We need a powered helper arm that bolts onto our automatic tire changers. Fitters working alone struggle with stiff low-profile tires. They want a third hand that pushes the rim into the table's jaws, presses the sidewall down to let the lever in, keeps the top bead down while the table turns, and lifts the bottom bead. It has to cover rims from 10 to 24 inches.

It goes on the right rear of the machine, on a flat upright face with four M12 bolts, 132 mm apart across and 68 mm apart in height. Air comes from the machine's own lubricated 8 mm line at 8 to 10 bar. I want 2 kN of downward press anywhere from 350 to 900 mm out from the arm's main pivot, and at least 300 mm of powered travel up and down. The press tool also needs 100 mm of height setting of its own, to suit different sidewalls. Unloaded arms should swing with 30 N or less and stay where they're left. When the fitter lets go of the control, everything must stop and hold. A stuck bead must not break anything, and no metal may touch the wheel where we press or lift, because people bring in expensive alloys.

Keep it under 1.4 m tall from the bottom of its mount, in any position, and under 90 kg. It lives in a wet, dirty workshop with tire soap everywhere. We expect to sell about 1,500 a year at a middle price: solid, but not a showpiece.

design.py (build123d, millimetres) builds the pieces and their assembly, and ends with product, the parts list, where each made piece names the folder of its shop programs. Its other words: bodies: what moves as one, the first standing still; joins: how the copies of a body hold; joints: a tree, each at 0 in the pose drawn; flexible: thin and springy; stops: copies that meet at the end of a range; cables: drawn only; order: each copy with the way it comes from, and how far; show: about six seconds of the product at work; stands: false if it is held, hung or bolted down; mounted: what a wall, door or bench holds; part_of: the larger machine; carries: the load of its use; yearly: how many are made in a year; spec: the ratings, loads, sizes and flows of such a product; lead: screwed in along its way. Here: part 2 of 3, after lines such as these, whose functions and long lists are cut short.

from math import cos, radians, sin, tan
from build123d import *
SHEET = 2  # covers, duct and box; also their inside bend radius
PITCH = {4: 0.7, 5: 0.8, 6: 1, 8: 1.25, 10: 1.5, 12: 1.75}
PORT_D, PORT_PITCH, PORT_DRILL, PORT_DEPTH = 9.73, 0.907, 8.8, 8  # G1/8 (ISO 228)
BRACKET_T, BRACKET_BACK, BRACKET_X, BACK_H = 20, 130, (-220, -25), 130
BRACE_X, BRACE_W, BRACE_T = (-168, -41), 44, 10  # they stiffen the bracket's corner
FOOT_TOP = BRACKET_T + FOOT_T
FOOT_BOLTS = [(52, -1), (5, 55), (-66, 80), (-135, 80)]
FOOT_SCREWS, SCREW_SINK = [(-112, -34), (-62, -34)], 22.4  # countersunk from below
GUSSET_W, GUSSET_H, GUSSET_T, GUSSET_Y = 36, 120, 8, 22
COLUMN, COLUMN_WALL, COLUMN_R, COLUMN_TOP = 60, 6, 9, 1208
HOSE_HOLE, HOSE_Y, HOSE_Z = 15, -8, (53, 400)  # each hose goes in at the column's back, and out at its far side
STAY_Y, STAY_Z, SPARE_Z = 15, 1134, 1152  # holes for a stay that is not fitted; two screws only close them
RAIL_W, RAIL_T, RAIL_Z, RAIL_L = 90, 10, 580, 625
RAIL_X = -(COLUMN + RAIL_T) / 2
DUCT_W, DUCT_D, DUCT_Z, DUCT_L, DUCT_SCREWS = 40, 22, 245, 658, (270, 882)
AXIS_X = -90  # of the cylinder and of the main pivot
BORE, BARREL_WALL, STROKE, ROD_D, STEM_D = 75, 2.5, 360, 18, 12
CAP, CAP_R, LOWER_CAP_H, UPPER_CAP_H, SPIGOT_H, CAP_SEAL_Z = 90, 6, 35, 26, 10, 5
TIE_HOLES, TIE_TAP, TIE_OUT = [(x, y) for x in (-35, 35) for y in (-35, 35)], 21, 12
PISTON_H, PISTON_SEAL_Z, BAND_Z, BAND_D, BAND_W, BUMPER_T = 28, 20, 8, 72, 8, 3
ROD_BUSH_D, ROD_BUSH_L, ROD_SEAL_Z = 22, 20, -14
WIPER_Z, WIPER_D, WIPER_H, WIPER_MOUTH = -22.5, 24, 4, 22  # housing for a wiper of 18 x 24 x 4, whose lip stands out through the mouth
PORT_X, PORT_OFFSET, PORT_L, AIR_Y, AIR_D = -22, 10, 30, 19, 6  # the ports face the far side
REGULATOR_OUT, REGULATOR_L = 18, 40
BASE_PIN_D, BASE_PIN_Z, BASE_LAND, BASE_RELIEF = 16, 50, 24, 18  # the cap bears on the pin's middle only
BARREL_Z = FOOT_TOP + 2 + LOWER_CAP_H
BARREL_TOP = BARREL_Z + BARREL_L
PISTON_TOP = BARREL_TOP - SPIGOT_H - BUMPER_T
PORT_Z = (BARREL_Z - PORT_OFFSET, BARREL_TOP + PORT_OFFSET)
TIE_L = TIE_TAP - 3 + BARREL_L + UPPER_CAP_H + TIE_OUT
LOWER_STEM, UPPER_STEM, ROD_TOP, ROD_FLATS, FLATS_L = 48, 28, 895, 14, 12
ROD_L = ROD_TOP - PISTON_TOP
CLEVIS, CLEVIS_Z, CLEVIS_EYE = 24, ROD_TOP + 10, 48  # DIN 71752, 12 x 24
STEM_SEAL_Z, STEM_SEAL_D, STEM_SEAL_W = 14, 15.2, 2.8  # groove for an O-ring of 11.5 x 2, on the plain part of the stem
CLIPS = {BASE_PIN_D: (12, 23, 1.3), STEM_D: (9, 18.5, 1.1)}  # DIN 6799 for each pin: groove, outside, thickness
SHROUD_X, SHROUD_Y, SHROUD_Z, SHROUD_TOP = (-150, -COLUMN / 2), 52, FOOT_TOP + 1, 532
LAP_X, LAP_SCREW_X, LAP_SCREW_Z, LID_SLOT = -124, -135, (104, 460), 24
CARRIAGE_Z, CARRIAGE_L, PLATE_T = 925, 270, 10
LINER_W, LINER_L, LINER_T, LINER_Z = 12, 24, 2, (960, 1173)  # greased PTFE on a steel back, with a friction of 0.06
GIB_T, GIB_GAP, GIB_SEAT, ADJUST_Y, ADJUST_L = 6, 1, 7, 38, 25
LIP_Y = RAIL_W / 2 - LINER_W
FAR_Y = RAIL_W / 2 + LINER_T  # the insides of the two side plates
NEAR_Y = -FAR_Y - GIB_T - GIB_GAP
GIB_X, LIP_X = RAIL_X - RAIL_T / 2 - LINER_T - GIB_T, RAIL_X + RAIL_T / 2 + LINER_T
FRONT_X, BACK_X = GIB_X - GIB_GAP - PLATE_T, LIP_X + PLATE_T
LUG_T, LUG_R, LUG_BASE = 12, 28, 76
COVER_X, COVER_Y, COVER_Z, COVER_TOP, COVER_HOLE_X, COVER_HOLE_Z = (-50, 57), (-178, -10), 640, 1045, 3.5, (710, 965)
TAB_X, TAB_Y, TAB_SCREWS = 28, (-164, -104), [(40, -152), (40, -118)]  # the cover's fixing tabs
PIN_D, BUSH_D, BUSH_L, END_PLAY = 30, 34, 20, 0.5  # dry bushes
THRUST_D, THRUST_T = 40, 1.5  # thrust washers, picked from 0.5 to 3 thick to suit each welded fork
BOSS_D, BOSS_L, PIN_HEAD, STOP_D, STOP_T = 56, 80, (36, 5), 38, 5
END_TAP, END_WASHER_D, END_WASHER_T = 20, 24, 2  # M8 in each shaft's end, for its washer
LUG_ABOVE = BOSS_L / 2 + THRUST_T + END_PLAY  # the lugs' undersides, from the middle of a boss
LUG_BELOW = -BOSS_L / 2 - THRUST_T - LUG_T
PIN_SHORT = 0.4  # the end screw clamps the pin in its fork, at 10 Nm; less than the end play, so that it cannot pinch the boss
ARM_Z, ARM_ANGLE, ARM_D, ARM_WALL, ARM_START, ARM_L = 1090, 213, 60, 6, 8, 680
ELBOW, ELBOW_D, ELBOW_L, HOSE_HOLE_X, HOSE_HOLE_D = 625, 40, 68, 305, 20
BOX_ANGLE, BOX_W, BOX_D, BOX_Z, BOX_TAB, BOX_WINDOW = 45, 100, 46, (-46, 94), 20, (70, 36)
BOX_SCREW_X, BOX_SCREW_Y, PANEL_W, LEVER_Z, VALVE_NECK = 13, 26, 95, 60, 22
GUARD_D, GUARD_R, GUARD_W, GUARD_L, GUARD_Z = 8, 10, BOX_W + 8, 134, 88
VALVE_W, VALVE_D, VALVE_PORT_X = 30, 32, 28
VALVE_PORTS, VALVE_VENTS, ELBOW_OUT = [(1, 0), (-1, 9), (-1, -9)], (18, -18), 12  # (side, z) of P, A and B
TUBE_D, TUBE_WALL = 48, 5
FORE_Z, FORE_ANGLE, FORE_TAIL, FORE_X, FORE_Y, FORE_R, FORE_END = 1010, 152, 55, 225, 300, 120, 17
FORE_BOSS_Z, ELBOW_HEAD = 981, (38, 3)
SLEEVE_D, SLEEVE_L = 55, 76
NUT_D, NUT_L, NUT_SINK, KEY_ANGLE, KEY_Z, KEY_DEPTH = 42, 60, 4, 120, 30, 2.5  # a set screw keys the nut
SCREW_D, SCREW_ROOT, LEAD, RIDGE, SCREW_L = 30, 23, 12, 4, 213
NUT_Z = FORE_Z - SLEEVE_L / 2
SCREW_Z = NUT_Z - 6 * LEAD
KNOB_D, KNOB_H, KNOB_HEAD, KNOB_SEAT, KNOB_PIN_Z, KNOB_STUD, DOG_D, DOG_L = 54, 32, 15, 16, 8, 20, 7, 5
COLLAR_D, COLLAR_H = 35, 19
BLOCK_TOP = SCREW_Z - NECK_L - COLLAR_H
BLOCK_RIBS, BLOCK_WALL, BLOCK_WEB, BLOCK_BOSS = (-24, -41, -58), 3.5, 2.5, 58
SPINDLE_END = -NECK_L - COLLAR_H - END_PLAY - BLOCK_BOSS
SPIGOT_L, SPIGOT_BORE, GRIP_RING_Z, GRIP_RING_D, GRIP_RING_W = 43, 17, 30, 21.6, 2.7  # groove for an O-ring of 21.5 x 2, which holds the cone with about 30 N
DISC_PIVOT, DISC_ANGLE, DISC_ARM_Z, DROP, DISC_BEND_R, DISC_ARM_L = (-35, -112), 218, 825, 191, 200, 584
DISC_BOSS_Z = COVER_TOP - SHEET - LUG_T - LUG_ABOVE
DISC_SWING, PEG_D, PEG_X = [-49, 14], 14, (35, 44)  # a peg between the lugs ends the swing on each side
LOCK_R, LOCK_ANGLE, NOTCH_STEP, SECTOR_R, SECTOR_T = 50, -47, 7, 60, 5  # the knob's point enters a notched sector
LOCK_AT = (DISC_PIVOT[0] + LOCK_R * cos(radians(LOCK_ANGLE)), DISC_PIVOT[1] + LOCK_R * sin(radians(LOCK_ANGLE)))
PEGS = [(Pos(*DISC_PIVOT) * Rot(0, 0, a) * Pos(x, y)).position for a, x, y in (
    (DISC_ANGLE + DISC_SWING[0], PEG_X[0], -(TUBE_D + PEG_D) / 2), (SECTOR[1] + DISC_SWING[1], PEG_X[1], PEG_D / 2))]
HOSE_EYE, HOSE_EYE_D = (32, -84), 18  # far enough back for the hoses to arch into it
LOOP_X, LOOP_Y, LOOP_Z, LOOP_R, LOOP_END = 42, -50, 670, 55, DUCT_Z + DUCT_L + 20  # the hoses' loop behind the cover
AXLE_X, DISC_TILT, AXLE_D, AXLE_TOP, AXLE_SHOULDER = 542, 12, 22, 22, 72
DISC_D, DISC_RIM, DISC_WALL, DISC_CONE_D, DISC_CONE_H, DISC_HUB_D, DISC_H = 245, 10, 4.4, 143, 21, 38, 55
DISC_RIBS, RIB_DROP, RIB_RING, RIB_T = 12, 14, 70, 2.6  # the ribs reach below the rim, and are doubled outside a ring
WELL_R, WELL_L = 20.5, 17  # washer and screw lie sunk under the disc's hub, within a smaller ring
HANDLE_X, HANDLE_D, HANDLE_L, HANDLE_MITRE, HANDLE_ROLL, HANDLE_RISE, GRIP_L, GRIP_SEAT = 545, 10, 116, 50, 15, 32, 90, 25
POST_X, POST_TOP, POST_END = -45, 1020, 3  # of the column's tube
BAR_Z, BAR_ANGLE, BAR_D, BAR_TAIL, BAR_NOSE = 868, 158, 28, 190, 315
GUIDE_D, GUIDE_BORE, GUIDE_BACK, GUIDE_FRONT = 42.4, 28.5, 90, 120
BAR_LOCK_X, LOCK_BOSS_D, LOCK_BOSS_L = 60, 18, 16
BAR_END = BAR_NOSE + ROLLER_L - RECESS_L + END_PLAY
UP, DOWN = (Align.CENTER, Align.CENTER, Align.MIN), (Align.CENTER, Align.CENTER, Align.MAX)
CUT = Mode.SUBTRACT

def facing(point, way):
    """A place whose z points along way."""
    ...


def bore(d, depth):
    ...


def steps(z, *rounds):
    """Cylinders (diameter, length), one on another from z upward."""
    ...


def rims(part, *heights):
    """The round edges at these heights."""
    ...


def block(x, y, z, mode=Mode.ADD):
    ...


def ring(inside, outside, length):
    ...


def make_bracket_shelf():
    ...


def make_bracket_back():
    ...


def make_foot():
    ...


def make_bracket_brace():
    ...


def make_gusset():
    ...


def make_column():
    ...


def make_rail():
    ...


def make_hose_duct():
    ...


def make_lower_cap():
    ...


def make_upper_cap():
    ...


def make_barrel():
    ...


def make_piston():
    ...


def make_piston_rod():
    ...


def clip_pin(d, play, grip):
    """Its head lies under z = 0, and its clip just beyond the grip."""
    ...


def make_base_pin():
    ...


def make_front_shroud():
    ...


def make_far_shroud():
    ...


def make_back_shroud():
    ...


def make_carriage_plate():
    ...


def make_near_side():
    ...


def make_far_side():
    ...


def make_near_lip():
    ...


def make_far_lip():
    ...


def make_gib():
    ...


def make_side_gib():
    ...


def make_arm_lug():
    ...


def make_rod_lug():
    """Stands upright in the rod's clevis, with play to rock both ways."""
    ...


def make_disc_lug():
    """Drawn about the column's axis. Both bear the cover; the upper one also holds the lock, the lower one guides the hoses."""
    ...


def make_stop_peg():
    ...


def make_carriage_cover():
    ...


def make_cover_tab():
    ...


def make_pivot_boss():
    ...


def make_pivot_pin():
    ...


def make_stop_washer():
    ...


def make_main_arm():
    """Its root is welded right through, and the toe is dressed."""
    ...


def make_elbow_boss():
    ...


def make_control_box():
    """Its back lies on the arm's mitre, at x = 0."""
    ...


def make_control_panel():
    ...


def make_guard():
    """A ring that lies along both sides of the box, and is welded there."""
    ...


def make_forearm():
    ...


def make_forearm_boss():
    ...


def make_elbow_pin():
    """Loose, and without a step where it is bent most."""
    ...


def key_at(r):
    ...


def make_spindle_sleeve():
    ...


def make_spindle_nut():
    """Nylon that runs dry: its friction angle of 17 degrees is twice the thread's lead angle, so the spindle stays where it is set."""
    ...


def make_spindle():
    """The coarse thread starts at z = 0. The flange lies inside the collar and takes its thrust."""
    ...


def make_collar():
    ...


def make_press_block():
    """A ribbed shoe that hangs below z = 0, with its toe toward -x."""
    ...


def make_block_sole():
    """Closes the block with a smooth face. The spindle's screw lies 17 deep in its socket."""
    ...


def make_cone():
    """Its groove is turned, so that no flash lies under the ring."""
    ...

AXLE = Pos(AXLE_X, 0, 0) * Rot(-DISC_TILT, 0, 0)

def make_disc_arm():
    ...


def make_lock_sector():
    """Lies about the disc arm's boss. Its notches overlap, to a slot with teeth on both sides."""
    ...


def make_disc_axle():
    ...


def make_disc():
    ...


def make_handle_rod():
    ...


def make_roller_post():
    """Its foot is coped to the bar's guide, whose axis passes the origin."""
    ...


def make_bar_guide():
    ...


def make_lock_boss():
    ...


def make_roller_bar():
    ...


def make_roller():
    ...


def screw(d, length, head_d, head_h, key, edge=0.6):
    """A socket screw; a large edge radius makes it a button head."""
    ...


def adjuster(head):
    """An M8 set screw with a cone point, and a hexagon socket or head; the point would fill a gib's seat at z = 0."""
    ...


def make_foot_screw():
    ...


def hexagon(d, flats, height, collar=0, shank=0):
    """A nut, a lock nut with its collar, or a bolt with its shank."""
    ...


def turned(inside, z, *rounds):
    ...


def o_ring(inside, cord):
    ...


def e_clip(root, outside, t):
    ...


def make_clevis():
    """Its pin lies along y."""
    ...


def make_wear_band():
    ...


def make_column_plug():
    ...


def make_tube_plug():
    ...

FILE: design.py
def star_knob(stud):
    with BuildPart() as p:
        with BuildSketch(Plane.XY.offset(KNOB_H - KNOB_HEAD)) as star:
            Circle(KNOB_D / 2)
            with PolarLocations(KNOB_D / 2 + 1, 7):
                Circle(7, mode=CUT)
            fillet(star.vertices(), 2.5)
        extrude(amount=KNOB_HEAD)
        fillet(p.edges().group_by(Axis.Z)[-1], 2)
        steps(0, (25, KNOB_H - KNOB_HEAD))
        if stud:
            steps(-stud - DOG_L, (DOG_D, DOG_L), (10, stud))
            chamfer(rims(p, -stud - DOG_L), 0.5)
        else:
            Cylinder(STEM_D / 2, KNOB_SEAT + 2, align=UP, mode=CUT)
            with Locations(facing((0, 0, KNOB_PIN_Z), (1, 0, 0))):
                Hole(2)
    return p.part

def make_grip():
    with BuildPart() as p:
        with BuildSketch(Plane.XZ) as half:
            Polygon((0, 0), (8.5, 0), (12.5, GRIP_L - 22), (7, GRIP_L), (0, GRIP_L), align=None)
            fillet([v for v in half.vertices() if v.X > 0 and v.Y > 0], 6)
        revolve(axis=Axis.Z)
        with PolarLocations(9.7, 8), Locations(Rot(0, 3.4, 0)):
            Cylinder(2, GRIP_L, align=UP, mode=CUT)  # flutes
        Cylinder(HANDLE_D / 2, GRIP_SEAT, align=UP, mode=CUT)
    return p.part


def make_valve():
    with BuildPart() as p:
        back = BOX_D - SHEET - VALVE_D
        block((back, back + VALVE_D), (-VALVE_W / 2, VALVE_W / 2), (-30, LEVER_Z + 18))
        with Locations(facing((back + VALVE_D, 0, LEVER_Z), (1, 0, 0))):
            Cylinder(VALVE_NECK / 2, 12, align=UP)
        with Locations(facing((back + VALVE_D + 12, 0, LEVER_Z), (1, 0, 0))):
            bore(14, 6)
        with Locations(LEVER_AT):
            Sphere(7, mode=CUT)
        with Locations(*[valve_port(*port) for port in VALVE_PORTS + [(1, z) for z in VALVE_VENTS]]):
            bore(PORT_D, PORT_DEPTH)
    return p.part


def make_valve_lever():
    with BuildPart() as p:
        Sphere(6.9)
        Cylinder(3, 34, align=UP)
        with Locations((0, 0, 41)):
            Sphere(10.5)
    return p.part


def elbow(body, out, barrel, length):
    """A swivel fitting with a G1/8 stud, whose hose leaves toward -x."""
    with BuildPart() as p:
        steps(-6, (PORT_D, 6), (body, out + body / 2))
        with Locations(facing((0, 0, out), (-1, 0, 0))):
            Cylinder(barrel / 2, length, align=UP)
        with Locations(facing((-length, 0, out), (-1, 0, 0))):
            bore(6, length + 2)
        with Locations((0, 0, out)):
            bore(5, out + 6)
    return p.part


def make_tee():
    with BuildPart() as p:
        Cylinder(7, 40, rotation=(90, 0, 0))
        Cylinder(6, 20, align=UP)
        Cylinder(4, 40, rotation=(90, 0, 0), mode=CUT)
        Cylinder(3, 20, align=UP, mode=CUT)
    return p.part


# ---- Places
def valve_port(side, z):
    return Pos(VALVE_PORT_X, side * VALVE_W / 2, z) * Rot(-90 * side, 0, 0)


def on_cheek(side, x, z, out=0):
    return Plane((x, side * (SHROUD_Y + out), z), (0, 0, -1), (0, side, 0)).location


FLIP, ALONG_X = Rot(180, 0, 0), Rot(0, 90, 0)
HOSE_HOLES = [at for z in HOSE_Z for at in (facing((COLUMN / 2, HOSE_Y, z), (1, 0, 0)), facing((HOSE_Y, COLUMN / 2, z), (0, 1, 0)))]
LAP_SCREWS = [on_cheek(side, LAP_SCREW_X, z, SHEET) for side in (-1, 1) for z in LAP_SCREW_Z]
BOX_SCREWS = [Pos(BOX_SCREW_X, 0, BOX_Z[1])] + [Pos(BOX_SCREW_X, s * BOX_SCREW_Y, BOX_Z[0]) * FLIP for s in (-1, 1)]
LEVER_AT = (BOX_D + 3, 0, LEVER_Z)
CYLINDER = Pos(AXIS_X, 0, 0)
LOWER_CAP, UPPER_CAP = CYLINDER * Pos(0, 0, BARREL_Z), CYLINDER * Pos(0, 0, BARREL_TOP) * FLIP
PISTON = CYLINDER * Pos(0, 0, PISTON_TOP - PISTON_H)
TIES = [CYLINDER * Pos(x, y, BARREL_TOP + UPPER_CAP_H) for x, y in TIE_HOLES]
PORTS = [Plane((AXIS_X + PORT_X, CAP / 2, z), (0, 0, s), (0, 1, 0)).location for z, s in zip(PORT_Z, (-1, 1))]
BASE_PIN = on_cheek(-1, AXIS_X, BASE_PIN_Z) * FLIP
ROD_EYE = CYLINDER * Pos(0, 0, CLEVIS_Z + CLEVIS_EYE) * Rot(90, 0, 0)
ARM = CYLINDER * Pos(0, 0, ARM_Z) * Rot(0, 0, ARM_ANGLE)
BOX = ARM * Pos(ARM_L, 0, 0) * Rot(0, 0, -BOX_ANGLE)
ELBOW_AT = ARM * Pos(ELBOW, 0, 0)
FORE = ELBOW_AT * Pos(0, 0, FORE_Z - ARM_Z) * Rot(0, 0, FORE_ANGLE - ARM_ANGLE)
TOOL = FORE * Pos(FORE_X, -FORE_Y, -FORE_Z) * Rot(0, 0, -FORE_ANGLE)
DISC_BOSS = Pos(*DISC_PIVOT, DISC_BOSS_Z)
DISC_ARM = Pos(*DISC_PIVOT, DISC_ARM_Z) * Rot(0, 0, DISC_ANGLE)
DISC = DISC_ARM * AXLE * Pos(0, 0, -AXLE_SHOULDER - DISC_H - END_PLAY)
HANDLE = DISC_ARM * Pos(HANDLE_X, 0, 0) * Rot(-HANDLE_ROLL, 0, 0) * Pos(0, TUBE_D / 2, 0) * Rot(0, -HANDLE_RISE, 0) * Rot(0, 0, 90 - HANDLE_MITRE) * Plane.YZ.location
POST_AT = Pos(POST_X, FAR_Y + PLATE_T + COLUMN / 2, BAR_Z)
BAR = POST_AT * Rot(0, 0, BAR_ANGLE) * ALONG_X
DISC_LOCK = Pos(*LOCK_AT, DISC_BOSS_Z + BOSS_L / 2 + KNOB_STUD)
BAR_LOCK = BAR * facing((0, -BAR_D / 2 - DOG_L - KNOB_STUD, BAR_LOCK_X), (0, -1, 0))
STOPS = [*[at * Pos(0, 0, LUG_BELOW) * FLIP for at in (ARM, DISC_BOSS)], ELBOW_AT * Pos(0, 0, ELBOW_L / 2 + THRUST_T), DISC * Pos(0, 0, WELL_L - RIB_DROP) * FLIP, BAR * Pos(0, 0, -BAR_TAIL) * FLIP]
ENDS = [BAR * Pos(0, 0, BAR_END), TOOL * Pos(0, 0, SCREW_Z + SPINDLE_END) * FLIP]
BOSS_ENDS = [at * end * Pos(0, 0, length / 2) for at, length in ((ARM, BOSS_L), (DISC_BOSS, BOSS_L), (ELBOW_AT, ELBOW_L)) for end in (Location(), FLIP)]
GIBS = [Plane((GIB_X, 0, z), (0, -1, 0), (-1, 0, 0)).location for z in LINER_Z]
SIDE_GIBS = [Plane((RAIL_X, -FAR_Y - GIB_T, z), (1, 0, 0), (0, -1, 0)).location for z in reversed(LINER_Z)]
ADJUSTERS = [*[at * Pos(x, 0) for at in GIBS for x in (-ADJUST_Y, ADJUST_Y)], *SIDE_GIBS]
LINERS = [*[at * Pos(0, 0, -GIB_T) for at in ADJUSTERS],
          *[Plane((LIP_X, s * (LIP_Y + LINER_W / 2), z), (0, 1, 0), (1, 0, 0)).location for s in (-1, 1) for z in LINER_Z],
          *[Plane((RAIL_X, FAR_Y, z), (1, 0, 0), (0, 1, 0)).location for z in LINER_Z]]
BLOCK = TOOL * Pos(0, 0, BLOCK_TOP - END_PLAY)
CONE = BLOCK * Pos(0, 0, -BLOCK_BOSS - END_WASHER_T - SPIGOT_L)
LOWER_TAB = DISC_BOSS_Z + LUG_BELOW - SHEET
TEE = Pos(112, 0, 19) * Rot(0, -35, 0)

if __name__ == "__main__":
    washer8, washer10, washer12, end_washer = ring(8.4, 16, 1.6), ring(10.5, 20, 2), ring(13, 24, 2.5), ring(8.4, END_WASHER_D, END_WASHER_T)
    nut8, locknut8, bolt, foot_screw = hexagon(8, 13, 6.8), hexagon(8, 13, 6.8, collar=2.4), hexagon(10, 16, 6.4, shank=35), make_foot_screw()
    end_screw, stay_screw, box_screw = screw(8, 20, 13, 8, 6), screw(8, 12, 13, 8, 6), screw(4, 8, 7, 4, 3)
    cover_screw, duct_screw, lap_screw = screw(5, 10, 9.5, 2.75, 3, 2.4), screw(5, 30, 9.5, 2.75, 3, 2.4), screw(6, 8, 10.5, 3.3, 4, 2.8)

    set_screw, tie_rod, clinch = adjuster(head=False), turned(0, -TIE_L, (8, TIE_L)), turned(4, -0.9, (5.4, 0.9), (7.9, 2))
    big_seal, bumper, silencer = o_ring(69, 3.5), ring(30, 50, BUMPER_T), turned(0, -6, (PORT_D, 6), (13, 5), (10, 14))
    elbow_fitting, regulator = elbow(13, ELBOW_OUT, 11, 17), elbow(15, REGULATOR_OUT, 14, REGULATOR_L)
    bush, thrust, plug, lock_knob = ring(PIN_D, BUSH_D + 0.08, BUSH_L), ring(PIN_D + 0.3, THRUST_D, THRUST_T), make_tube_plug(), star_knob(KNOB_STUD)
    liner, front_gib, side_gib = Box(LINER_W, LINER_L, LINER_T - 0.05, align=DOWN), make_gib(), make_side_gib()
    brace, arm_lug, disc_lug, peg = make_bracket_brace(), make_arm_lug(), make_disc_lug(), make_stop_peg()
    pivot_boss, elbow_boss, pivot_pin, stop = make_pivot_boss(), make_elbow_boss(), make_pivot_pin(), make_stop_washer()
    spacer, small_grommet = ring(5.3, 8, DUCT_D - SHEET), turned(9, -COLUMN_WALL - 1.5, (16.5, 1.5), (HOSE_HOLE, COLUMN_WALL), (19, 1.5))
    upright, across = Rot(90, 0, 0), Plane.YZ.location
    assembly = Compound(children=[
        Location() * make_bracket_shelf(),  # Bracket shelf-1

        Pos(0, BRACKET_BACK, BRACKET_T) * upright * make_bracket_back(),  # Bracket back-1
        *[Pos(x + BRACE_T, BRACKET_BACK - BRACKET_T, BRACKET_T) * Rot(0, 0, -90) * upright * brace for x in BRACE_X],  # Bracket brace
        Pos(0, 0, BRACKET_T) * make_foot(),  # Foot-1
        Pos(0, 0, FOOT_TOP) * make_column(),  # Column-1
        Pos(COLUMN / 2, GUSSET_Y, FOOT_TOP) * upright * make_gusset(),  # Gusset-1
        Pos(RAIL_X, 0, RAIL_Z) * make_rail(),  # Rail-1
        Pos(0, 0, COLUMN_TOP) * make_column_plug(),  # Column plug-1
        *[Pos(x, y, FOOT_TOP) * washer10 for x, y in FOOT_BOLTS],  # Foot washer
        *[Pos(x, y, FOOT_TOP + 2) * bolt for x, y in FOOT_BOLTS],  # Foot bolt
        *[Pos(at) * FLIP * foot_screw for at in FOOT_SCREWS],  # Foot screw
        *[Pos(COLUMN / 2, y, STAY_Z) * ALONG_X * stay_screw for y in (-STAY_Y, STAY_Y)],  # Stay screw
        Pos(COLUMN / 2, 0, DUCT_Z) * make_hose_duct(),  # Hose duct-1
        *[Pos(COLUMN / 2 + DUCT_D, 0, z) * ALONG_X * duct_screw for z in DUCT_SCREWS],  # Duct screw
        *[Pos(COLUMN / 2, 0, z) * ALONG_X * spacer for z in DUCT_SCREWS],  # Duct spacer
        *[at * small_grommet for at in HOSE_HOLES],  # Column grommet
        TEE * make_tee(),  # Supply tee-1
        LOWER_CAP * make_lower_cap(),  # Lower cap-1
        UPPER_CAP * make_upper_cap(),  # Upper cap-1
        LOWER_CAP * make_barrel(),  # Barrel-1
        *[at * Pos(0, 0, CAP_SEAL_Z) * big_seal for at in (LOWER_CAP, UPPER_CAP)],  # Cap seal
        *[at * Pos(0, 0, SPIGOT_H) * bumper for at in (LOWER_CAP, UPPER_CAP)],  # Bumper
        UPPER_CAP * Pos(0, 0, SPIGOT_H - ROD_BUSH_L) * ring(ROD_D, ROD_BUSH_D + 0.06, ROD_BUSH_L),  # Rod bush-1
        UPPER_CAP * Pos(0, 0, ROD_SEAL_Z) * o_ring(17.5, 2.5),  # Rod seal-1
        UPPER_CAP * turned(ROD_D - 0.6, WIPER_Z - WIPER_H, (ROD_D + 2, WIPER_H / 2), (WIPER_D, WIPER_H)),  # Wiper-1
        *[at * Pos(0, 0, TIE_OUT) * tie_rod for at in TIES],  # Tie rod
        *[at * washer8 for at in TIES],  # Tie washer
        *[at * Pos(0, 0, 1.6) * locknut8 for at in TIES],  # Tie nut
        *[at * regulator for at in PORTS],  # Port fitting
        BASE_PIN * make_base_pin(),  # Base pin-1
        BASE_PIN * Pos(0, 0, 2 * SHROUD_Y + END_PLAY) * e_clip(*CLIPS[BASE_PIN_D]),  # Base clip-1
        PISTON * make_piston(),  # Piston-1
        PISTON * Pos(0, 0, PISTON_SEAL_Z) * big_seal,  # Piston seal-1
        PISTON * Pos(0, 0, BAND_Z - BAND_W / 2) * make_wear_band(),  # Wear band-1
        PISTON * Pos(0, 0, STEM_SEAL_Z) * o_ring(11.5, 2),  # Stem seal-1
        PISTON * Pos(0, 0, PISTON_H) * make_piston_rod(),  # Piston rod-1
        PISTON * FLIP * washer12,  # Stem washer-1
        PISTON * FLIP * Pos(0, 0, 2.5) * hexagon(12, 18, 10.8, collar=3.6),  # Lock nut-1
        CYLINDER * Pos(0, 0, CLEVIS_Z - 6) * hexagon(12, 18, 6),  # Clevis nut-1
        CYLINDER * Pos(0, 0, CLEVIS_Z) * make_clevis(),  # Clevis-1
        ROD_EYE * Pos(0, 0, -CLEVIS / 2) * clip_pin(STEM_D, 0.06, CLEVIS),  # Clevis pin-1
        ROD_EYE * Pos(0, 0, CLEVIS / 2 + END_PLAY) * e_clip(*CLIPS[STEM_D]),  # Clevis clip-1
        Location() * make_front_shroud(),  # Front shroud-1
        Location() * make_far_shroud(),  # Far shroud-1
        Location() * make_back_shroud(),  # Back shroud-1
        *[at * lap_screw for at in LAP_SCREWS],  # Lap screw
        Pos(FRONT_X, 0, CARRIAGE_Z) * across * make_carriage_plate(),  # Carriage plate-1
        Pos(0, NEAR_Y, CARRIAGE_Z) * upright * make_near_side(),  # Near side-1
        Pos(0, FAR_Y + PLATE_T, CARRIAGE_Z) * upright * make_far_side(),  # Far side-1
        Pos(LIP_X, 0, CARRIAGE_Z) * across * make_near_lip(),  # Near lip-1
        Pos(LIP_X, 0, CARRIAGE_Z) * across * make_far_lip(),  # Far lip-1
        *[at * liner for at in LINERS],  # Guide liner
        *[at * front_gib for at in GIBS],  # Gib
        *[at * side_gib for at in SIDE_GIBS],  # Side gib
        *[at * set_screw for at in ADJUSTERS[:5]],  # Adjuster
        ADJUSTERS[5] * adjuster(head=True),  # Headed adjuster-1
        *[at * Pos(0, 0, GIB_GAP + PLATE_T) * nut8 for at in ADJUSTERS],  # Adjuster nut
        *[CYLINDER * Pos(0, 0, ARM_Z + z) * arm_lug for z in (LUG_BELOW, LUG_ABOVE)],  # Arm lug
        *[Pos(0, 0, DISC_BOSS_Z + z) * disc_lug for z in (LUG_BELOW, LUG_ABOVE)],  # Disc lug
        *[Pos(at) * Pos(0, 0, DISC_BOSS_Z + LUG_BELOW) * peg for at in PEGS],  # Stop peg
        ROD_EYE * Pos(0, 0, -PLATE_T / 2) * make_rod_lug(),  # Rod lug-1
        Location() * make_carriage_cover(),  # Carriage cover-1
        Pos(0, 0, LOWER_TAB) * make_cover_tab(),  # Cover tab-1
        *[Pos(x, y, 0) * at * cover_screw for at in (Pos(0, 0, COVER_TOP), Pos(0, 0, LOWER_TAB) * FLIP) for x, y in TAB_SCREWS],  # Cover screw
        *[at * Pos(0, 0, -BOSS_L / 2) * pivot_boss for at in (ARM, DISC_BOSS)],  # Pivot boss
        *[at * FLIP * bush for at in BOSS_ENDS],  # Pivot bush
        *[at * thrust for at in (*BOSS_ENDS[:5], BOSS_ENDS[5] * Pos(0, 0, END_PLAY))],  # Thrust washer
        *[at * FLIP * Pos(0, 0, PIN_SHORT) * pivot_pin for at in STOPS[:2]],  # Pivot pin
        *[at * stop for at in STOPS[:4]],  # Stop washer
        STOPS[4] * stop,  # Bar stop-1
        *[at * end_washer for at in ENDS],  # End washer
        *[at * Pos(0, 0, t) * end_screw for places, t in ((STOPS, STOP_T), (ENDS, END_WASHER_T)) for at in places],  # End screw
        ARM * make_main_arm(),  # Main arm-1
        *[at * FLIP * elbow_boss for at in BOSS_ENDS[4:]],  # Elbow boss
        ARM * facing((HOSE_HOLE_X, ARM_D / 2, 0), (0, 1, 0)) * turned(15, -ARM_WALL - 5, (23, 2), (HOSE_HOLE_D, ARM_WALL + 3), (26, 2)),  # Grommet-1
        BOX * make_control_box(),  # Control box-1
        BOX * make_control_panel(),  # Control panel-1
        BOX * Pos(0, 0, GUARD_Z) * make_guard(),  # Guard-1
        *[BOX * at * box_screw for at in BOX_SCREWS],  # Box screw
        *[BOX * at * Pos(0, 0, -2 * SHEET) * FLIP * clinch for at in BOX_SCREWS],  # Box nut
        BOX * make_valve(),  # Valve-1
        BOX * Pos(LEVER_AT) * ALONG_X * make_valve_lever(),  # Valve lever-1
        BOX * Pos(BOX_D, 0, LEVER_Z) * ALONG_X * hexagon(VALVE_NECK, 27, 5),  # Valve nut-1
        *[BOX * valve_port(*port) * elbow_fitting for port in VALVE_PORTS],  # Elbow fitting
        *[BOX * valve_port(1, z) * silencer for z in VALVE_VENTS],  # Silencer
        FORE * make_forearm(),  # Forearm-1
        FORE * Pos(0, 0, FORE_BOSS_Z - FORE_Z) * make_forearm_boss(),  # Forearm boss-1
        STOPS[2] * FLIP * make_elbow_pin(),  # Elbow pin-1
        *[at * plug for at in (FORE * facing((-FORE_TAIL, 0, 0), (-1, 0, 0)), DISC_ARM * Pos(DISC_ARM_L, 0, 0) * ALONG_X)],  # Tube plug
        TOOL * Pos(0, 0, NUT_Z) * make_spindle_sleeve(),  # Spindle sleeve-1
        TOOL * Pos(0, 0, NUT_Z) * make_spindle_nut(),  # Spindle nut-1
        TOOL * Pos(0, 0, SCREW_Z) * make_spindle(),  # Spindle-1
        TOOL * Pos(0, 0, NUT_Z) * key_at(NUT_D / 2 - KEY_DEPTH + 8) * turned(0, -8, (6, 8)),  # Key screw-1
        TOOL * Pos(0, 0, SCREW_Z + SCREW_L) * star_knob(0),  # Spindle knob-1
        TOOL * Pos(0, 0, SCREW_Z + SCREW_L + KNOB_PIN_Z) * ALONG_X * Pos(0, 0, -12) * ring(2.4, 4.08, 24),  # Knob pin-1
        TOOL * Pos(0, 0, BLOCK_TOP) * make_collar(),  # Collar-1
        BLOCK * make_press_block(),  # Press block-1
        BLOCK * make_block_sole(),  # Block sole-1
        CONE * make_cone(),  # Cone-1
        CONE * Pos(0, 0, GRIP_RING_Z) * o_ring(21.5, 2),  # Cone ring-1
        DISC_ARM * make_disc_arm(),  # Disc arm-1
        DISC_BOSS * Pos(0, 0, BOSS_L / 2 - SECTOR_T) * make_lock_sector(),  # Lock sector-1
        DISC_ARM * AXLE * make_disc_axle(),  # Disc axle-1
        DISC * make_disc(),  # Disc-1
        HANDLE * make_handle_rod(),  # Handle rod-1
        HANDLE * Pos(0, 0, HANDLE_L - GRIP_SEAT) * make_grip(),  # Grip-1
        *[at * lock_knob for at in (DISC_LOCK, BAR_LOCK)],  # Lock knob
        POST_AT * make_roller_post(),  # Roller post-1
        BAR * make_bar_guide(),  # Bar guide-1
        BAR * facing((0, -BAR_D / 2 - 1, BAR_LOCK_X), (0, -1, 0)) * make_lock_boss(),  # Lock boss-1

        BAR * make_roller_bar(),  # Roller bar-1
        BAR * Pos(0, 0, BAR_NOSE + END_PLAY / 2) * make_roller(),  # Roller-1
    ])


# ---- The product
def copies(name, *numbers):
    return [f"{name}-{k}" for k in numbers]


def one(*names):
    return [f"{name}-1" for name in names]


def point(place, *at):
    return [round(v, 3) for v in (place * Pos(*at or (0, 0, 0))).position]


def way(place, *along):
    return [round(v, 6) for v in (place * Pos(*along)).position - place.position]


def put(names, side=None, travel=60):
    return {"put": [names] if isinstance(names, str) else names, **({"from": side, "travel": travel} if side else {})}


def group(name, *parts):
    return {"group": name, "steps": list(parts)}


def stopped(washer, k):
    """The steps that close a shaft's end with its washer and screw."""
    return [put(name, way((STOPS + ENDS)[k - 1], 0, 0, 1), 40) for name in (washer, f"End screw-{k}")]


def thread(d, z0, z1, pitch=None, male=True, at=(0, 0)):
    return {"male": male, "d": d, "pitch": pitch or PITCH[d], "from": [*at, z0], "to": [*at, z1]}


def made(material, finish, *names, **more):
    return {name: {"folder": name.lower().replace(" ", "_"), "material": material, "finish": finish, **more} for name in names}


def joint(name, kind, on, moves, place, along=(0, 0, 1), **more):
    return {"name": name, "type": kind, "on": on, "moves": moves, "at": point(place), "axis": way(place, *along), **more}

def hose(k, finish, *tail):
    """From the valve through the arm, the slack loops and the duct, and on by its tail. The three lie as a bundle."""
    side, z = VALVE_PORTS[k]
    a, b = [(0, 3.5), (-3, -1.7), (3, -1.7)][k]
    x, y = IN_DUCT[k]
    arch = (y - LOOP_Y + b) / 2  # its radius over the duct's mouth
    return {"d": 6, "finish": finish, "through": [
        ["arm", point(BOX, VALVE_PORT_X - 17, side * (VALVE_W / 2 + ELBOW_OUT), z), way(BOX, -1, 0, 0)],
        *[["arm", point(ARM, ELBOW + out, side * (PIN_D / 2 + 4), z / 6), way(ARM, -1, 0, 0)] for out in ((32, 0) if side > 0 else (0,))],
        ["arm", point(ARM, HOSE_HOLE_X + 47, -a - 17, b), way(ARM, -1, 0, 0)],
        *loop(a, b),
        ["frame", [(LOOP_X + a + x) / 2, y - arch, LOOP_END + arch], Y],
        *[["frame", [x, y, height], NZ] for height in (LOOP_END, HOSE_Z[1] + 120)],
        *[["frame", *p] for p in tail]]}


def to_port(k, dip, *bow):
    """Into the column at a slope of dip, and in a bow along the far cheek to a port of the cylinder."""
    back, far = HOSE_HOLES[2 * k:2 * k + 2]
    return [(point(Pos(0, 0, 3 * dip) * back), [-1, 0, -dip]), (point(far), Y), *bow, (point(PORTS[k], -REGULATOR_L, 0, REGULATOR_OUT), way(PORTS[k], 1, 0, 0))]


def loop(a, b):
    """The slack that lets the arm swing and the carriage travel."""
    # Behind the cover it arches between the disc lugs, drops through the lower one's eye and hangs in a second loop
    return [["arm", point(ARM, HOSE_HOLE_X - a, ARM_D / 2, b), way(ARM, 0, 1, -0.1)],
            ["arm", point(ARM, 282 - a, 100 + b, 1020 - ARM_Z), way(ARM, 0, 0.6, -1)],
            ["arm", point(ARM, 298 - a, 165 + b, 895 - ARM_Z), way(ARM, 0, 0.3, -1)],
            ["carriage", point(ARM, 205, 200 + a, 807 + b - ARM_Z), way(ARM, -1, 0, 0)],
            ["carriage", point(ARM, 62 + b, 158 + a, 922 + b / 2 - ARM_Z), way(ARM, -0.4, 0.4, 1)],
            ["carriage", [-2 + a, -133 - a / 2, 996 + b], [1, 1.3, 0.15]],
            ["carriage", [HOSE_EYE[0] + a, HOSE_EYE[1] + b, DISC_BOSS_Z + LUG_BELOW + LUG_T / 2], NZ],
            ["carriage", [LOOP_X + a, LOOP_Y - 2 * LOOP_R + b, LOOP_Z + LOOP_R], NZ],
            ["carriage", [LOOP_X + a, LOOP_Y - LOOP_R, LOOP_Z + b], Y],
            ["carriage", [LOOP_X + a, LOOP_Y - b, LOOP_Z + LOOP_R], Z],
            ["frame", [LOOP_X + a, LOOP_Y - b, LOOP_END], Z]]


IN_DUCT = [(40, 14), (34, 14), (46, 14)]
BLACK, ZINC, NYLON = "#242426 paint", "zinc steel", "#202022 plastic"
X, Y, Z, NX, NY, NZ = [1, 0, 0], [0, 1, 0], [0, 0, 1], [-1, 0, 0], [0, -1, 0], [0, 0, -1]
G18 = [thread(PORT_D, 0, -6, PORT_PITCH)]
POINT = [thread(8, ADJUST_L + 1 - GIB_SEAT / 2, 4 - GIB_SEAT / 2)]
VALVE = "5/3 hand lever valve G1/8, closed centre, spring return, 10 bar"
SWING, FOLD = [-124, 57.9], [-59, 259]
SCREW_TRAVEL = [NUT_Z + SLEEVE_L - (SCREW_Z + SCREW_L + KNOB_H - KNOB_HEAD), NUT_Z - BLOCK_TOP - COLLAR_H]
BAR_TRAVEL = [GUIDE_FRONT - BAR_NOSE - END_PLAY / 2, BAR_TAIL - GUIDE_BACK]

product = {
    "name": "Pneumatic helper arm for a tire changer",
    "yearly": 1500,
    "part_of": "tire changer", "stands": False, "mounted": ["Bracket back-1"],
    "pieces": {
        **made("structural steel S355", BLACK, "Bracket shelf", "Bracket back", "Bracket brace", "Foot", "Gusset", "Column", "Rail", "Front shroud", "Far shroud",
               "Carriage plate", "Near side", "Far side", "Near lip", "Far lip", "Arm lug", "Rod lug", "Disc lug", "Stop peg", "Roller post", "Bar guide", "Lock boss",
               "Pivot boss", "Main arm", "Elbow boss", "Guard", "Forearm", "Forearm boss", "Spindle sleeve", "Disc arm", "Lock sector", "Disc axle"),
        **made("structural steel S355", BLACK, "Handle rod", threads=[thread(HANDLE_D, HANDLE_L, HANDLE_L - GRIP_SEAT - 2)]),
        **made("structural steel S355", ZINC, "Gib", "Side gib"),
        **made("steel DC01", BLACK, "Hose duct", "Back shroud", "Control box", "Control panel"),
        **made("steel DC01", "#3c3d40 paint", "Carriage cover", "Cover tab"),
        # The 42CrMo4 is bought quenched and tempered, and none of it is welded
        **made("alloy steel 42CrMo4", "blackened steel", "Elbow pin", "Roller bar"),
        **made("alloy steel 42CrMo4", ZINC, "Spindle"),
        **made("steel C45", "blackened steel", "Pivot pin", "Base pin"),
        **made("steel C45", "chrome", "Piston rod", threads=[thread(STEM_D, ROD_L + UPPER_STEM, ROD_L + 3), thread(STEM_D, -LOWER_STEM, 2 - PISTON_H)]),
        **made("mild steel S235", ZINC, "Stop washer"),
        **made("mild steel S235", "blackened steel", "Bar stop", folder="stop_washer"),
        **made("aluminium 6061-T6", "aluminium", "Lower cap", "Upper cap", "Piston"),
        **made("aluminium 6063-T6", "aluminium", "Barrel"),
        **made("acetal (POM)", NYLON, "Roller"),
        **made("PA6-GF30", NYLON, "Press block", "Block sole", "Cone", "Disc"),
        **made("PA6", "#e2dccb plastic", "Collar", "Spindle nut"),
        **{name: {"bought": size} for name, size in {
            "Foot washer": "ISO7089 M10", "Foot bolt": "ISO4017 M10x35", "Foot screw": "ISO10642 M10x35", "Tie rod": f"ROD M8x{TIE_L}", "Tie washer": "ISO7089 M8", "Tie nut": "ISO7040 M8",
            "Stem washer": "ISO7089 M12", "Lock nut": "ISO7040 M12", "Clevis nut": "ISO4035 M12", "Base clip": "DIN6799 12", "Clevis clip": "DIN6799 9",
            "Box nut": "CLINCH M4", "Adjuster nut": "ISO4032 M8"}.items()},
        "Lap screw": {"bought": "ISO7380 M6x8", "finish": ZINC},
        "Adjuster": {"bought": f"set screw with cone point ISO 4027 M8x{ADJUST_L}", "material": "steel", "finish": ZINC, "threads": POINT},
        "Headed adjuster": {"bought": f"hexagon set screw with cone point DIN 564 M8x{ADJUST_L}", "material": "steel", "finish": ZINC, "threads": POINT},  # a spanner reaches it behind the boss
        **{name: {"bought": size, "finish": "blackened steel"} for name, size in {
            "Stay screw": "ISO4762 M8x12", "End screw": "ISO4762 M8x20", "Box screw": "ISO4762 M4x8", "Duct screw": "ISO7380 M5x30", "Cover screw": "ISO7380 M5x10", "Key screw": "ISO4026 M6x8"}.items()},
        **{name: {"bought": size, "material": "rubber NBR", "finish": "black rubber"} for name, size in {
            "Cap seal": "ORING 69x3.5", "Piston seal": "ORING 69x3.5", "Rod seal": "ORING 17.5x2.5", "Stem seal": "ORING 11.5x2", "Cone ring": "ORING 21.5x2",
            "Wiper": "rod wiper 18x24x4", "Bumper": "rubber washer 30x50x3", "Grommet": "grommet for a 20 hole", "Column grommet": "grommet for a 15 hole"}.items()},
        "Clevis": {"bought": "fork clevis DIN 71752 12x24, M12", "material": "steel", "finish": ZINC, "threads": [thread(STEM_D, 0, CLEVIS_EYE - CLEVIS, male=False)]},
        "Clevis pin": {"bought": "grooved clevis pin 12x29", "material": "steel", "finish": ZINC},
        "End washer": {"bought": "wide washer ISO 7093 8.4x24x2", "material": "steel", "finish": ZINC},
        "Knob pin": {"bought": "spring pin ISO 8752 4x24", "material": "spring steel", "finish": "blackened steel"},
        "Duct spacer": {"bought": "spacer 5.3x8x20", "material": "steel", "finish": ZINC},
        "Wear band": {"bought": "split PTFE guide ring 72x75x8", "material": "PTFE", "finish": "brown plastic", "flexible": True},
        "Rod bush": {"bought": "sintered bronze bush 18x22x20", "material": "sintered bronze", "finish": "bronze"},
        "Guide liner": {"bought": "steel-backed PTFE slide strip (DU) 12x24x2", "material": "steel", "finish": "grey plastic"},
        "Pivot bush": {"bought": "steel-backed PTFE bush (DU) ISO 3547 30x34x20", "material": "PTFE", "finish": "grey plastic", "grams": 30},
        "Thrust washer": {"bought": "acetal thrust washer 30x40x1.5", "material": "acetal (POM)", "finish": NYLON},
        "Column plug": {"bought": "ribbed insert for square tube 60x60x6", "material": "LDPE", "finish": NYLON},
        "Tube plug": {"bought": "ribbed insert for round tube 48x5", "material": "LDPE", "finish": "#3c3d40 plastic"},
        "Grip": {"bought": "fluted tapered handle 25x90 with thread M10", "material": "bakelite", "finish": NYLON, "threads": [thread(HANDLE_D, 0, GRIP_SEAT, male=False)]},
        "Spindle knob": {"bought": "star knob 54, steel bush with bore 12, cross-drilled", "material": "PA6-GF30", "finish": NYLON, "grams": 55},
        "Lock knob": {"bought": "star knob 54 with steel stud M10x25, dog point 7x5", "material": "steel", "finish": NYLON, "grams": 60, "threads": [thread(10, 0, -KNOB_STUD)]},
        "Valve": {"bought": VALVE, "material": "aluminium", "finish": "aluminium", "grams": 200, "threads": [
            {"male": True, "d": VALVE_NECK, "pitch": 1.5, "from": [BOX_D - SHEET, 0, LEVER_Z], "to": [BOX_D + 10, 0, LEVER_Z]},
            *[{"male": False, "d": PORT_D, "pitch": PORT_PITCH, "from": point(valve_port(*port)), "to": point(valve_port(*port), 0, 0, -PORT_DEPTH)}
              for port in VALVE_PORTS + [(1, z) for z in VALVE_VENTS]]]},
        "Valve lever": {"bought": VALVE, "material": "steel", "finish": NYLON, "grams": 25},
        "Valve nut": {"bought": "panel nut M22x1.5", "material": "steel", "finish": ZINC, "threads": [thread(VALVE_NECK, 0, 5, 1.5, False)]},
        # The lower one is set to 4 bar, so that the disc lifts with 1000 N at most; the upper one to 8 bar, which limits the press
        "Port fitting": {"bought": "pressure-regulating swivel elbow G1/8 for 6 hose, 1 to 8 bar, with return check, setting sealed", "material": "brass", "finish": "chrome", "threads": G18},
        "Elbow fitting": {"bought": "push-in swivel elbow G1/8 for 6 hose", "material": "brass", "finish": "chrome", "threads": G18},
        "Silencer": {"bought": "throttling silencer G1/8", "material": "brass", "finish": "brass", "threads": G18},
        "Supply tee": {"bought": "push-in reducing tee 8-6-8", "material": "acetal (POM)", "finish": NYLON},
    },
    "bodies": {
        "frame": [],
        "carriage": [*one("Carriage plate", "Near side", "Far side", "Near lip", "Far lip", "Rod lug", "Carriage cover", "Cover tab", "Roller post", "Bar guide", "Lock boss", "Headed adjuster",
                          "Piston", "Piston rod", "Piston seal", "Wear band", "Stem seal", "Stem washer", "Lock nut", "Clevis", "Clevis nut", "Clevis pin", "Clevis clip"),
                     *[c for name in ("Arm lug", "Disc lug", "Stop peg", "Pivot pin", "Stop washer", "End screw", "Gib", "Side gib") for c in copies(name, 1, 2)],
                     *copies("Guide liner", *range(1, 13)), *copies("Cover screw", 1, 2, 3, 4), *copies("Adjuster", *range(1, 6)), *copies("Adjuster nut", *range(1, 7)),
                     *copies("Thrust washer", 1, 2, 3, 4)],
        "arm": [*one("Main arm", "Pivot boss", "Grommet", "Control box", "Control panel", "Guard", "Valve", "Valve nut"), *copies("Elbow boss", 1, 2),
                *copies("Pivot bush", 1, 2, 5, 6), *copies("Box screw", 1, 2, 3), *copies("Box nut", 1, 2, 3), *copies("Elbow fitting", 1, 2, 3), *copies("Silencer", 1, 2)],
        "lever": ["Valve lever-1"],
        "forearm": [*one("Forearm", "Forearm boss", "Elbow pin", "Tube plug", "Spindle sleeve", "Spindle nut", "Key screw"), "Stop washer-3", "End screw-3", *copies("Thrust washer", 5, 6)],
        "spindle": [*one("Spindle", "Spindle knob", "Knob pin", "Collar"), "End washer-2", "End screw-7"],
        "block": one("Press block", "Block sole"),
        "cone": one("Cone", "Cone ring"),
        "disc arm": [*one("Disc arm", "Lock sector", "Disc axle", "Handle rod", "Grip"), "Pivot boss-2", "Tube plug-2", "Stop washer-4", "End screw-4", *copies("Pivot bush", 3, 4)],
        "disc": ["Disc-1"],
        "disc lock": ["Lock knob-1"],
        "bar": [*one("Roller bar", "Bar stop", "End washer"), *copies("End screw", 5, 6)],
        "bar lock": ["Lock knob-2"],
        "roller": ["Roller-1"],
    },
    "joins": [
        # MIG welds; the rail's long seams are stitched; the carriage's four fill their bevels, laid in turn on a mandrel so that they balance, and the threads beside them are then chased
        *[[f"{a}-1", f"{b}-1", "weld"] for a, b in (
            ("Column", "Foot"), ("Gusset", "Foot"), ("Gusset", "Column"), ("Rail", "Column"), ("Near side", "Carriage plate"), ("Far side", "Carriage plate"),
            ("Bracket back", "Bracket shelf"), ("Near lip", "Near side"), ("Far lip", "Far side"), ("Cover tab", "Carriage cover"), ("Lock boss", "Bar guide"),
            ("Rod lug", "Carriage plate"), ("Roller post", "Far side"), ("Bar guide", "Roller post"), ("Main arm", "Pivot boss"),
            ("Control box", "Main arm"), ("Guard", "Control box"), ("Forearm boss", "Forearm"), ("Spindle sleeve", "Forearm"), ("Disc axle", "Disc arm"), ("Handle rod", "Disc arm"))],
        *[[a, b, "weld"] for firsts, seconds in (
            (one("Front shroud", "Far shroud"), one("Foot", "Column")), (copies("Bracket brace", 1, 2), one("Bracket shelf", "Bracket back")),
            (one("Disc arm", "Lock sector"), ["Pivot boss-2"]), (copies("Stop peg", 1, 2), copies("Disc lug", 1, 2)), (copies("Elbow boss", 1, 2), one("Main arm")),
            (copies("Arm lug", 1, 2), one("Carriage plate")), (copies("Disc lug", 1, 2), one("Near side"))) for a in firsts for b in seconds],
        ["Block sole-1", "Press block-1", "weld"],  # on a hot plate
        *[[f"Pivot bush-{k + 1}", seat, "press"] for k, seat in enumerate([*copies("Pivot boss", 1, 1, 2, 2), *copies("Elbow boss", 1, 2)])],
        *[[f"{a}-1", f"{b}-1", "press"] for a, b in (("Column plug", "Column"), ("Tube plug", "Forearm"), ("Rod bush", "Upper cap"),
                                                     ("Spindle nut", "Spindle sleeve"), ("Knob pin", "Spindle"))],
        ["Tube plug-2", "Disc arm-1", "press"], *[[nut, "Control box-1", "press"] for nut in copies("Box nut", 1, 2, 3)],
        ["Bumper-1", "Lower cap-1", "glue"], ["Bumper-2", "Upper cap-1", "glue"],
        # Epoxy, on the liners' steel backs
        *[[f"Guide liner-{k + 1}", seat, "glue"] for k, seat in enumerate([*copies("Gib", 1, 1, 2, 2), *copies("Side gib", 1, 2), *one("Near lip", "Near lip", "Far lip", "Far lip", "Far side", "Far side")])],
        # Thread-locking compound
        ["Grip-1", "Handle rod-1", "glue"], ["Key screw-1", "Spindle sleeve-1", "glue"], *[[rod, "Lower cap-1", "glue"] for rod in copies("Tie rod", 1, 2, 3, 4)],
        *[[f"End screw-{k + 1}", shaft, "glue"] for k, shaft in enumerate([*copies("Pivot pin", 1, 2), *one("Elbow pin", "Disc axle", "Roller bar", "Roller bar", "Spindle")])],
    ],
    "joints": [
        joint("lift", "slide", "frame", "carriage", CYLINDER, range=[-STROKE, 0], holds_by=["Piston seal-1", "Barrel-1"]),  # held by the air that the seal and the closed valve trap
        joint("swing", "hinge", "carriage", "arm", ARM, range=SWING, after={"elbow": 114}),  # stretched out, the tool clears the disc arm
        joint("lever", "hinge", "arm", "lever", BOX * Pos(LEVER_AT), (0, 1, 0), range=[-15, 15], holds_by="hand"),  # the valve's own springs centre it
        joint("elbow", "hinge", "arm", "forearm", ELBOW_AT, range=FOLD),  # it ends where the spindle meets the main arm
        joint("spindle", "screw", "forearm", "spindle", TOOL * Pos(0, 0, NUT_Z), pitch=LEAD, range=[360 * z / LEAD for z in SCREW_TRAVEL]),
        joint("swivel", "hinge", "spindle", "block", BLOCK),
        joint("cone", "slide", "block", "cone", CONE, NZ, range=[0, 35], comes_out=True, holds_by=["Cone ring-1", "Block sole-1"]),  # it is pulled off while the block works
        joint("disc lock", "screw", "carriage", "disc lock", DISC_LOCK, pitch=PITCH[10], range=[0, 4680], comes_out=True),
        joint("disc swing", "hinge", "carriage", "disc arm", DISC_BOSS, range=DISC_SWING, after={"disc lock": 1440, "swing": -60}, holds_by=["Lock knob-1", "Lock sector-1"]),
        joint("disc", "hinge", "disc arm", "disc", DISC),
        joint("bar lock", "screw", "carriage", "bar lock", BAR_LOCK, pitch=PITCH[10], range=[0, 4140], comes_out=True),
        joint("reach", "slide", "carriage", "bar", BAR, range=BAR_TRAVEL, after={"bar lock": 360}, holds_by=["Lock knob-2", "Roller bar-1"]),  # the round bar can also turn
        joint("roller", "hinge", "bar", "roller", BAR * Pos(0, 0, BAR_NOSE)),
    ],
    "stops": [{"joint": name, "at": at, "between": pair} for name, at, pair in (
        ("lift", -STROKE, ["Piston-1", "Bumper-1"]), ("lift", 0, ["Piston-1", "Bumper-2"]),
        ("spindle", 360 * SCREW_TRAVEL[0] / LEAD, ["Spindle knob-1", "Spindle sleeve-1"]), ("spindle", 360 * SCREW_TRAVEL[1] / LEAD, ["Collar-1", "Spindle nut-1"]),
        ("swing", SWING[0], ["Main arm-1", "Far side-1"]), ("swing", SWING[1], ["Main arm-1", "Near side-1"]),
        ("disc swing", DISC_SWING[0], ["Disc arm-1", "Stop peg-1"]), ("disc swing", DISC_SWING[1], ["Lock sector-1", "Stop peg-2"]),
        ("reach", BAR_TRAVEL[0], ["Roller-1", "Bar guide-1"]), ("reach", BAR_TRAVEL[1], ["Bar stop-1", "Bar guide-1"]))],
    "cables": [  # 6 x 4 polyurethane hose, which may bend to a radius of 15
        hose(0, "black rubber", ([*IN_DUCT[0], HOSE_Z[1] - 20], NZ), ([41, -10, DUCT_Z], NZ), (point(TEE, 0, 0, 20), way(TEE, 0, 0, -1))),
        hose(1, "#2fb4dc plastic", ([37, 10, DUCT_Z], NZ), ([80, 0, 130], NZ), *to_port(0, 0, ([-24, 80, 105], [-1, 0, 2]), ([-72, 63, 142], NX))),
        hose(2, "#e8683c plastic", ([46.5, HOSE_Y, HOSE_Z[1] + 27], NZ), *to_port(1, 0.4, ([-64, 84, HOSE_Z[1]], NX))),
        {"d": 14, "finish": "black rubber", "through": loop(0, 0)},  # a braided sleeve guards the loops, and is tied at the grommet and the eye
    ],
    # The headed adjuster's nut goes in on its screw, and the hoses before the valve and the covers
    "order": [
        put("Bracket back-1"), put("Bracket shelf-1", NZ), put(copies("Bracket brace", 1, 2), NY),
        group("frame", put("Foot-1"), put("Column-1", Z), put("Gusset-1", X), put("Rail-1", NX), put(one("Front shroud", "Far shroud"), NX, 130)),
        put("@frame", Z, 140), put(copies("Foot washer", 1, 2, 3, 4), Z), put(copies("Foot bolt", 1, 2, 3, 4), Z), put(copies("Foot screw", 1, 2), NZ),
        group("cylinder", put("Lower cap-1"), put("Cap seal-1", Z), put("Bumper-1", Z), put(copies("Tie rod", 1, 2, 3, 4), Z), put("Barrel-1", Z, 480),
              group("piston", put("Piston-1"), put("Wear band-1", NZ), put("Piston seal-1", Z), put("Stem seal-1", NZ), put("Piston rod-1", Z), put("Stem washer-1", NZ), put("Lock nut-1", NZ)),
              put("@piston", Z, 120),
              group("upper cap", put("Upper cap-1"), put("Rod seal-1", NZ), put("Wiper-1", Z), put("Rod bush-1", NZ), put("Cap seal-2", NZ), put("Bumper-2", NZ)),
              put("@upper cap", Z, 480), put(copies("Tie washer", 1, 2, 3, 4), Z), put(copies("Tie nut", 1, 2, 3, 4), Z), put("Clevis nut-1", Z), put("Clevis-1", Z)),
        put("@cylinder", NX, 130), put("Base pin-1", NY, 120), put("Base clip-1", Z, 30), put(copies("Port fitting", 1, 2), Y, 30),
        group("carriage", put("Carriage plate-1"), put("Near side-1", NY), put("Far side-1", Y), put(one("Near lip", "Far lip"), X), put([*copies("Arm lug", 1, 2), "Rod lug-1"], NX),
              put(copies("Disc lug", 1, 2), NY), put(copies("Stop peg", 1, 2), Z, 120), put("Roller post-1", Y), put("Bar guide-1", NZ), put("Lock boss-1", way(BAR_LOCK, 0, 0, 1)),
              *[put(f"Guide liner-{k}", NZ if k % 2 else Z) for k in range(7, 13)],
              *[step for name, liners, face, end in (("Gib-1", (1, 2), X, NZ), ("Gib-2", (3, 4), X, Z), ("Side gib-1", (5,), Y, Z), ("Side gib-2", (6,), Y, NZ))
                for step in (group(f"lined {name}", put(name), put(copies("Guide liner", *liners), face)), put(f"@lined {name}", end))],
              put(copies("Adjuster", 1, 2, 3, 4), NX), put(copies("Adjuster nut", 1, 2, 3, 4), NX),
              put("Adjuster-5", NY), put(copies("Adjuster nut", 5, 6), NY), put("Headed adjuster-1", NY)),
        put("@carriage", Z, 400), put("Clevis pin-1", Y, 40), put("Clevis clip-1", NX, 30), put("Column plug-1", Z), put(copies("Stay screw", 1, 2), X),
        group("disc arm", put("Disc arm-1"), put("Pivot boss-2", way(DISC_ARM, -1, 0, 0)), put("Lock sector-1", Z), put("Disc axle-1", way(DISC, 0, 0, -1)), put("Handle rod-1", way(HANDLE, 0, 0, 1)),
              put("Pivot bush-3", Z), put("Pivot bush-4", NZ),
              put("Tube plug-2", way(DISC_ARM, 1, 0, 0)), put("Grip-1", way(HANDLE, 0, 0, 1)), put("Disc-1", way(DISC, 0, 0, -1), 80), *stopped("Stop washer-4", 4)),
        put("Thrust washer-4", NY), put("@disc arm", way(DISC_ARM, 1, 0, 0), 160), put("Thrust washer-3", NY, 80),
        put("Pivot pin-2", Z, 120), *stopped("Stop washer-2", 2), put("Lock knob-1", Z),
        group("arm", put("Main arm-1"), put("Pivot boss-1", way(ARM, -1, 0, 0)), put("Elbow boss-1", Z), put("Elbow boss-2", NZ),
              group("box", put("Control box-1"), put("Box nut-1", NZ, 10), put(copies("Box nut", 2, 3), Z, 10)), put("@box", way(BOX, 1, 0, 0)), put("Guard-1", Z),
              put(copies("Pivot bush", 1, 5), Z), put(copies("Pivot bush", 2, 6), NZ), put("Grommet-1", way(ARM, 0, 1, 0))),

        put("Thrust washer-2", NX), put("@arm", NX, 100), put("Thrust washer-1", NX), put("Pivot pin-1", Z, 120), *stopped("Stop washer-1", 1),
        group("valve", put(one("Valve", "Valve lever")), put(["Elbow fitting-1", *copies("Silencer", 1, 2)], way(BOX, 0, 1, 0)), put(copies("Elbow fitting", 2, 3), way(BOX, 0, -1, 0)),
              put("Control panel-1", way(BOX, 1, 0, 0), 110), put("Valve nut-1", way(BOX, 1, 0, 0), 70)),
        {"put": ["@valve"], "path": [way(BOX, 50, 0, 0), [0, 0, -160]]}, put("Box screw-1", Z), put(copies("Box screw", 2, 3), NZ),
        group("forearm", put("Forearm-1"), put("Forearm boss-1", Z, 80), put("Spindle sleeve-1", way(FORE, 0, -1, 0)), put("Spindle nut-1", NZ, 70), put("Key screw-1", way(key_at(0), 0, 0, 1)),
              put("Tube plug-1", way(FORE, -1, 0, 0)), put("Elbow pin-1", NZ, 160), put("Thrust washer-6", Z, 90)),
        put("@forearm", NZ, 90), put("Thrust washer-5", Z), *stopped("Stop washer-3", 3),
        {**put("Spindle-1", NZ, 170), "lead": LEAD, "at": point(TOOL)}, put("Spindle knob-1", Z), put("Knob pin-1", X), put("Collar-1", NZ, 120),
        group("block", put("Press block-1"), put("Block sole-1", NZ)), put("@block", NZ, 80), *stopped("End washer-2", 7),

        group("cone", put("Cone-1"), put("Cone ring-1", Z)), put("@cone", NZ),
        put("Supply tee-1", Z), put(copies("Column grommet", 1, 3), X, 12), put(copies("Column grommet", 2, 4), Y, 12), put(copies("Duct spacer", 1, 2), X), put("Hose duct-1", X), put(copies("Duct screw", 1, 2), X),
        put("Roller bar-1", way(BAR, 0, 0, -1), 500), put("Roller-1", way(BAR, 0, 0, 1), 100), *stopped("Bar stop-1", 5), *stopped("End washer-1", 6), put("Lock knob-2", way(BAR_LOCK, 0, 0, 1)),
        {"put": ["Back shroud-1"], "path": [[0, 0, 2], [-15, 0, 0], [-125, 0, 0]]}, put(copies("Lap screw", 1, 2), NY), put(copies("Lap screw", 3, 4), Y, 20),
        group("cover", put("Carriage cover-1"), put("Cover tab-1", NX, 120)), put("@cover", X, 130), put(copies("Cover screw", 1, 2), Z), put(copies("Cover screw", 3, 4), NZ),
    ],
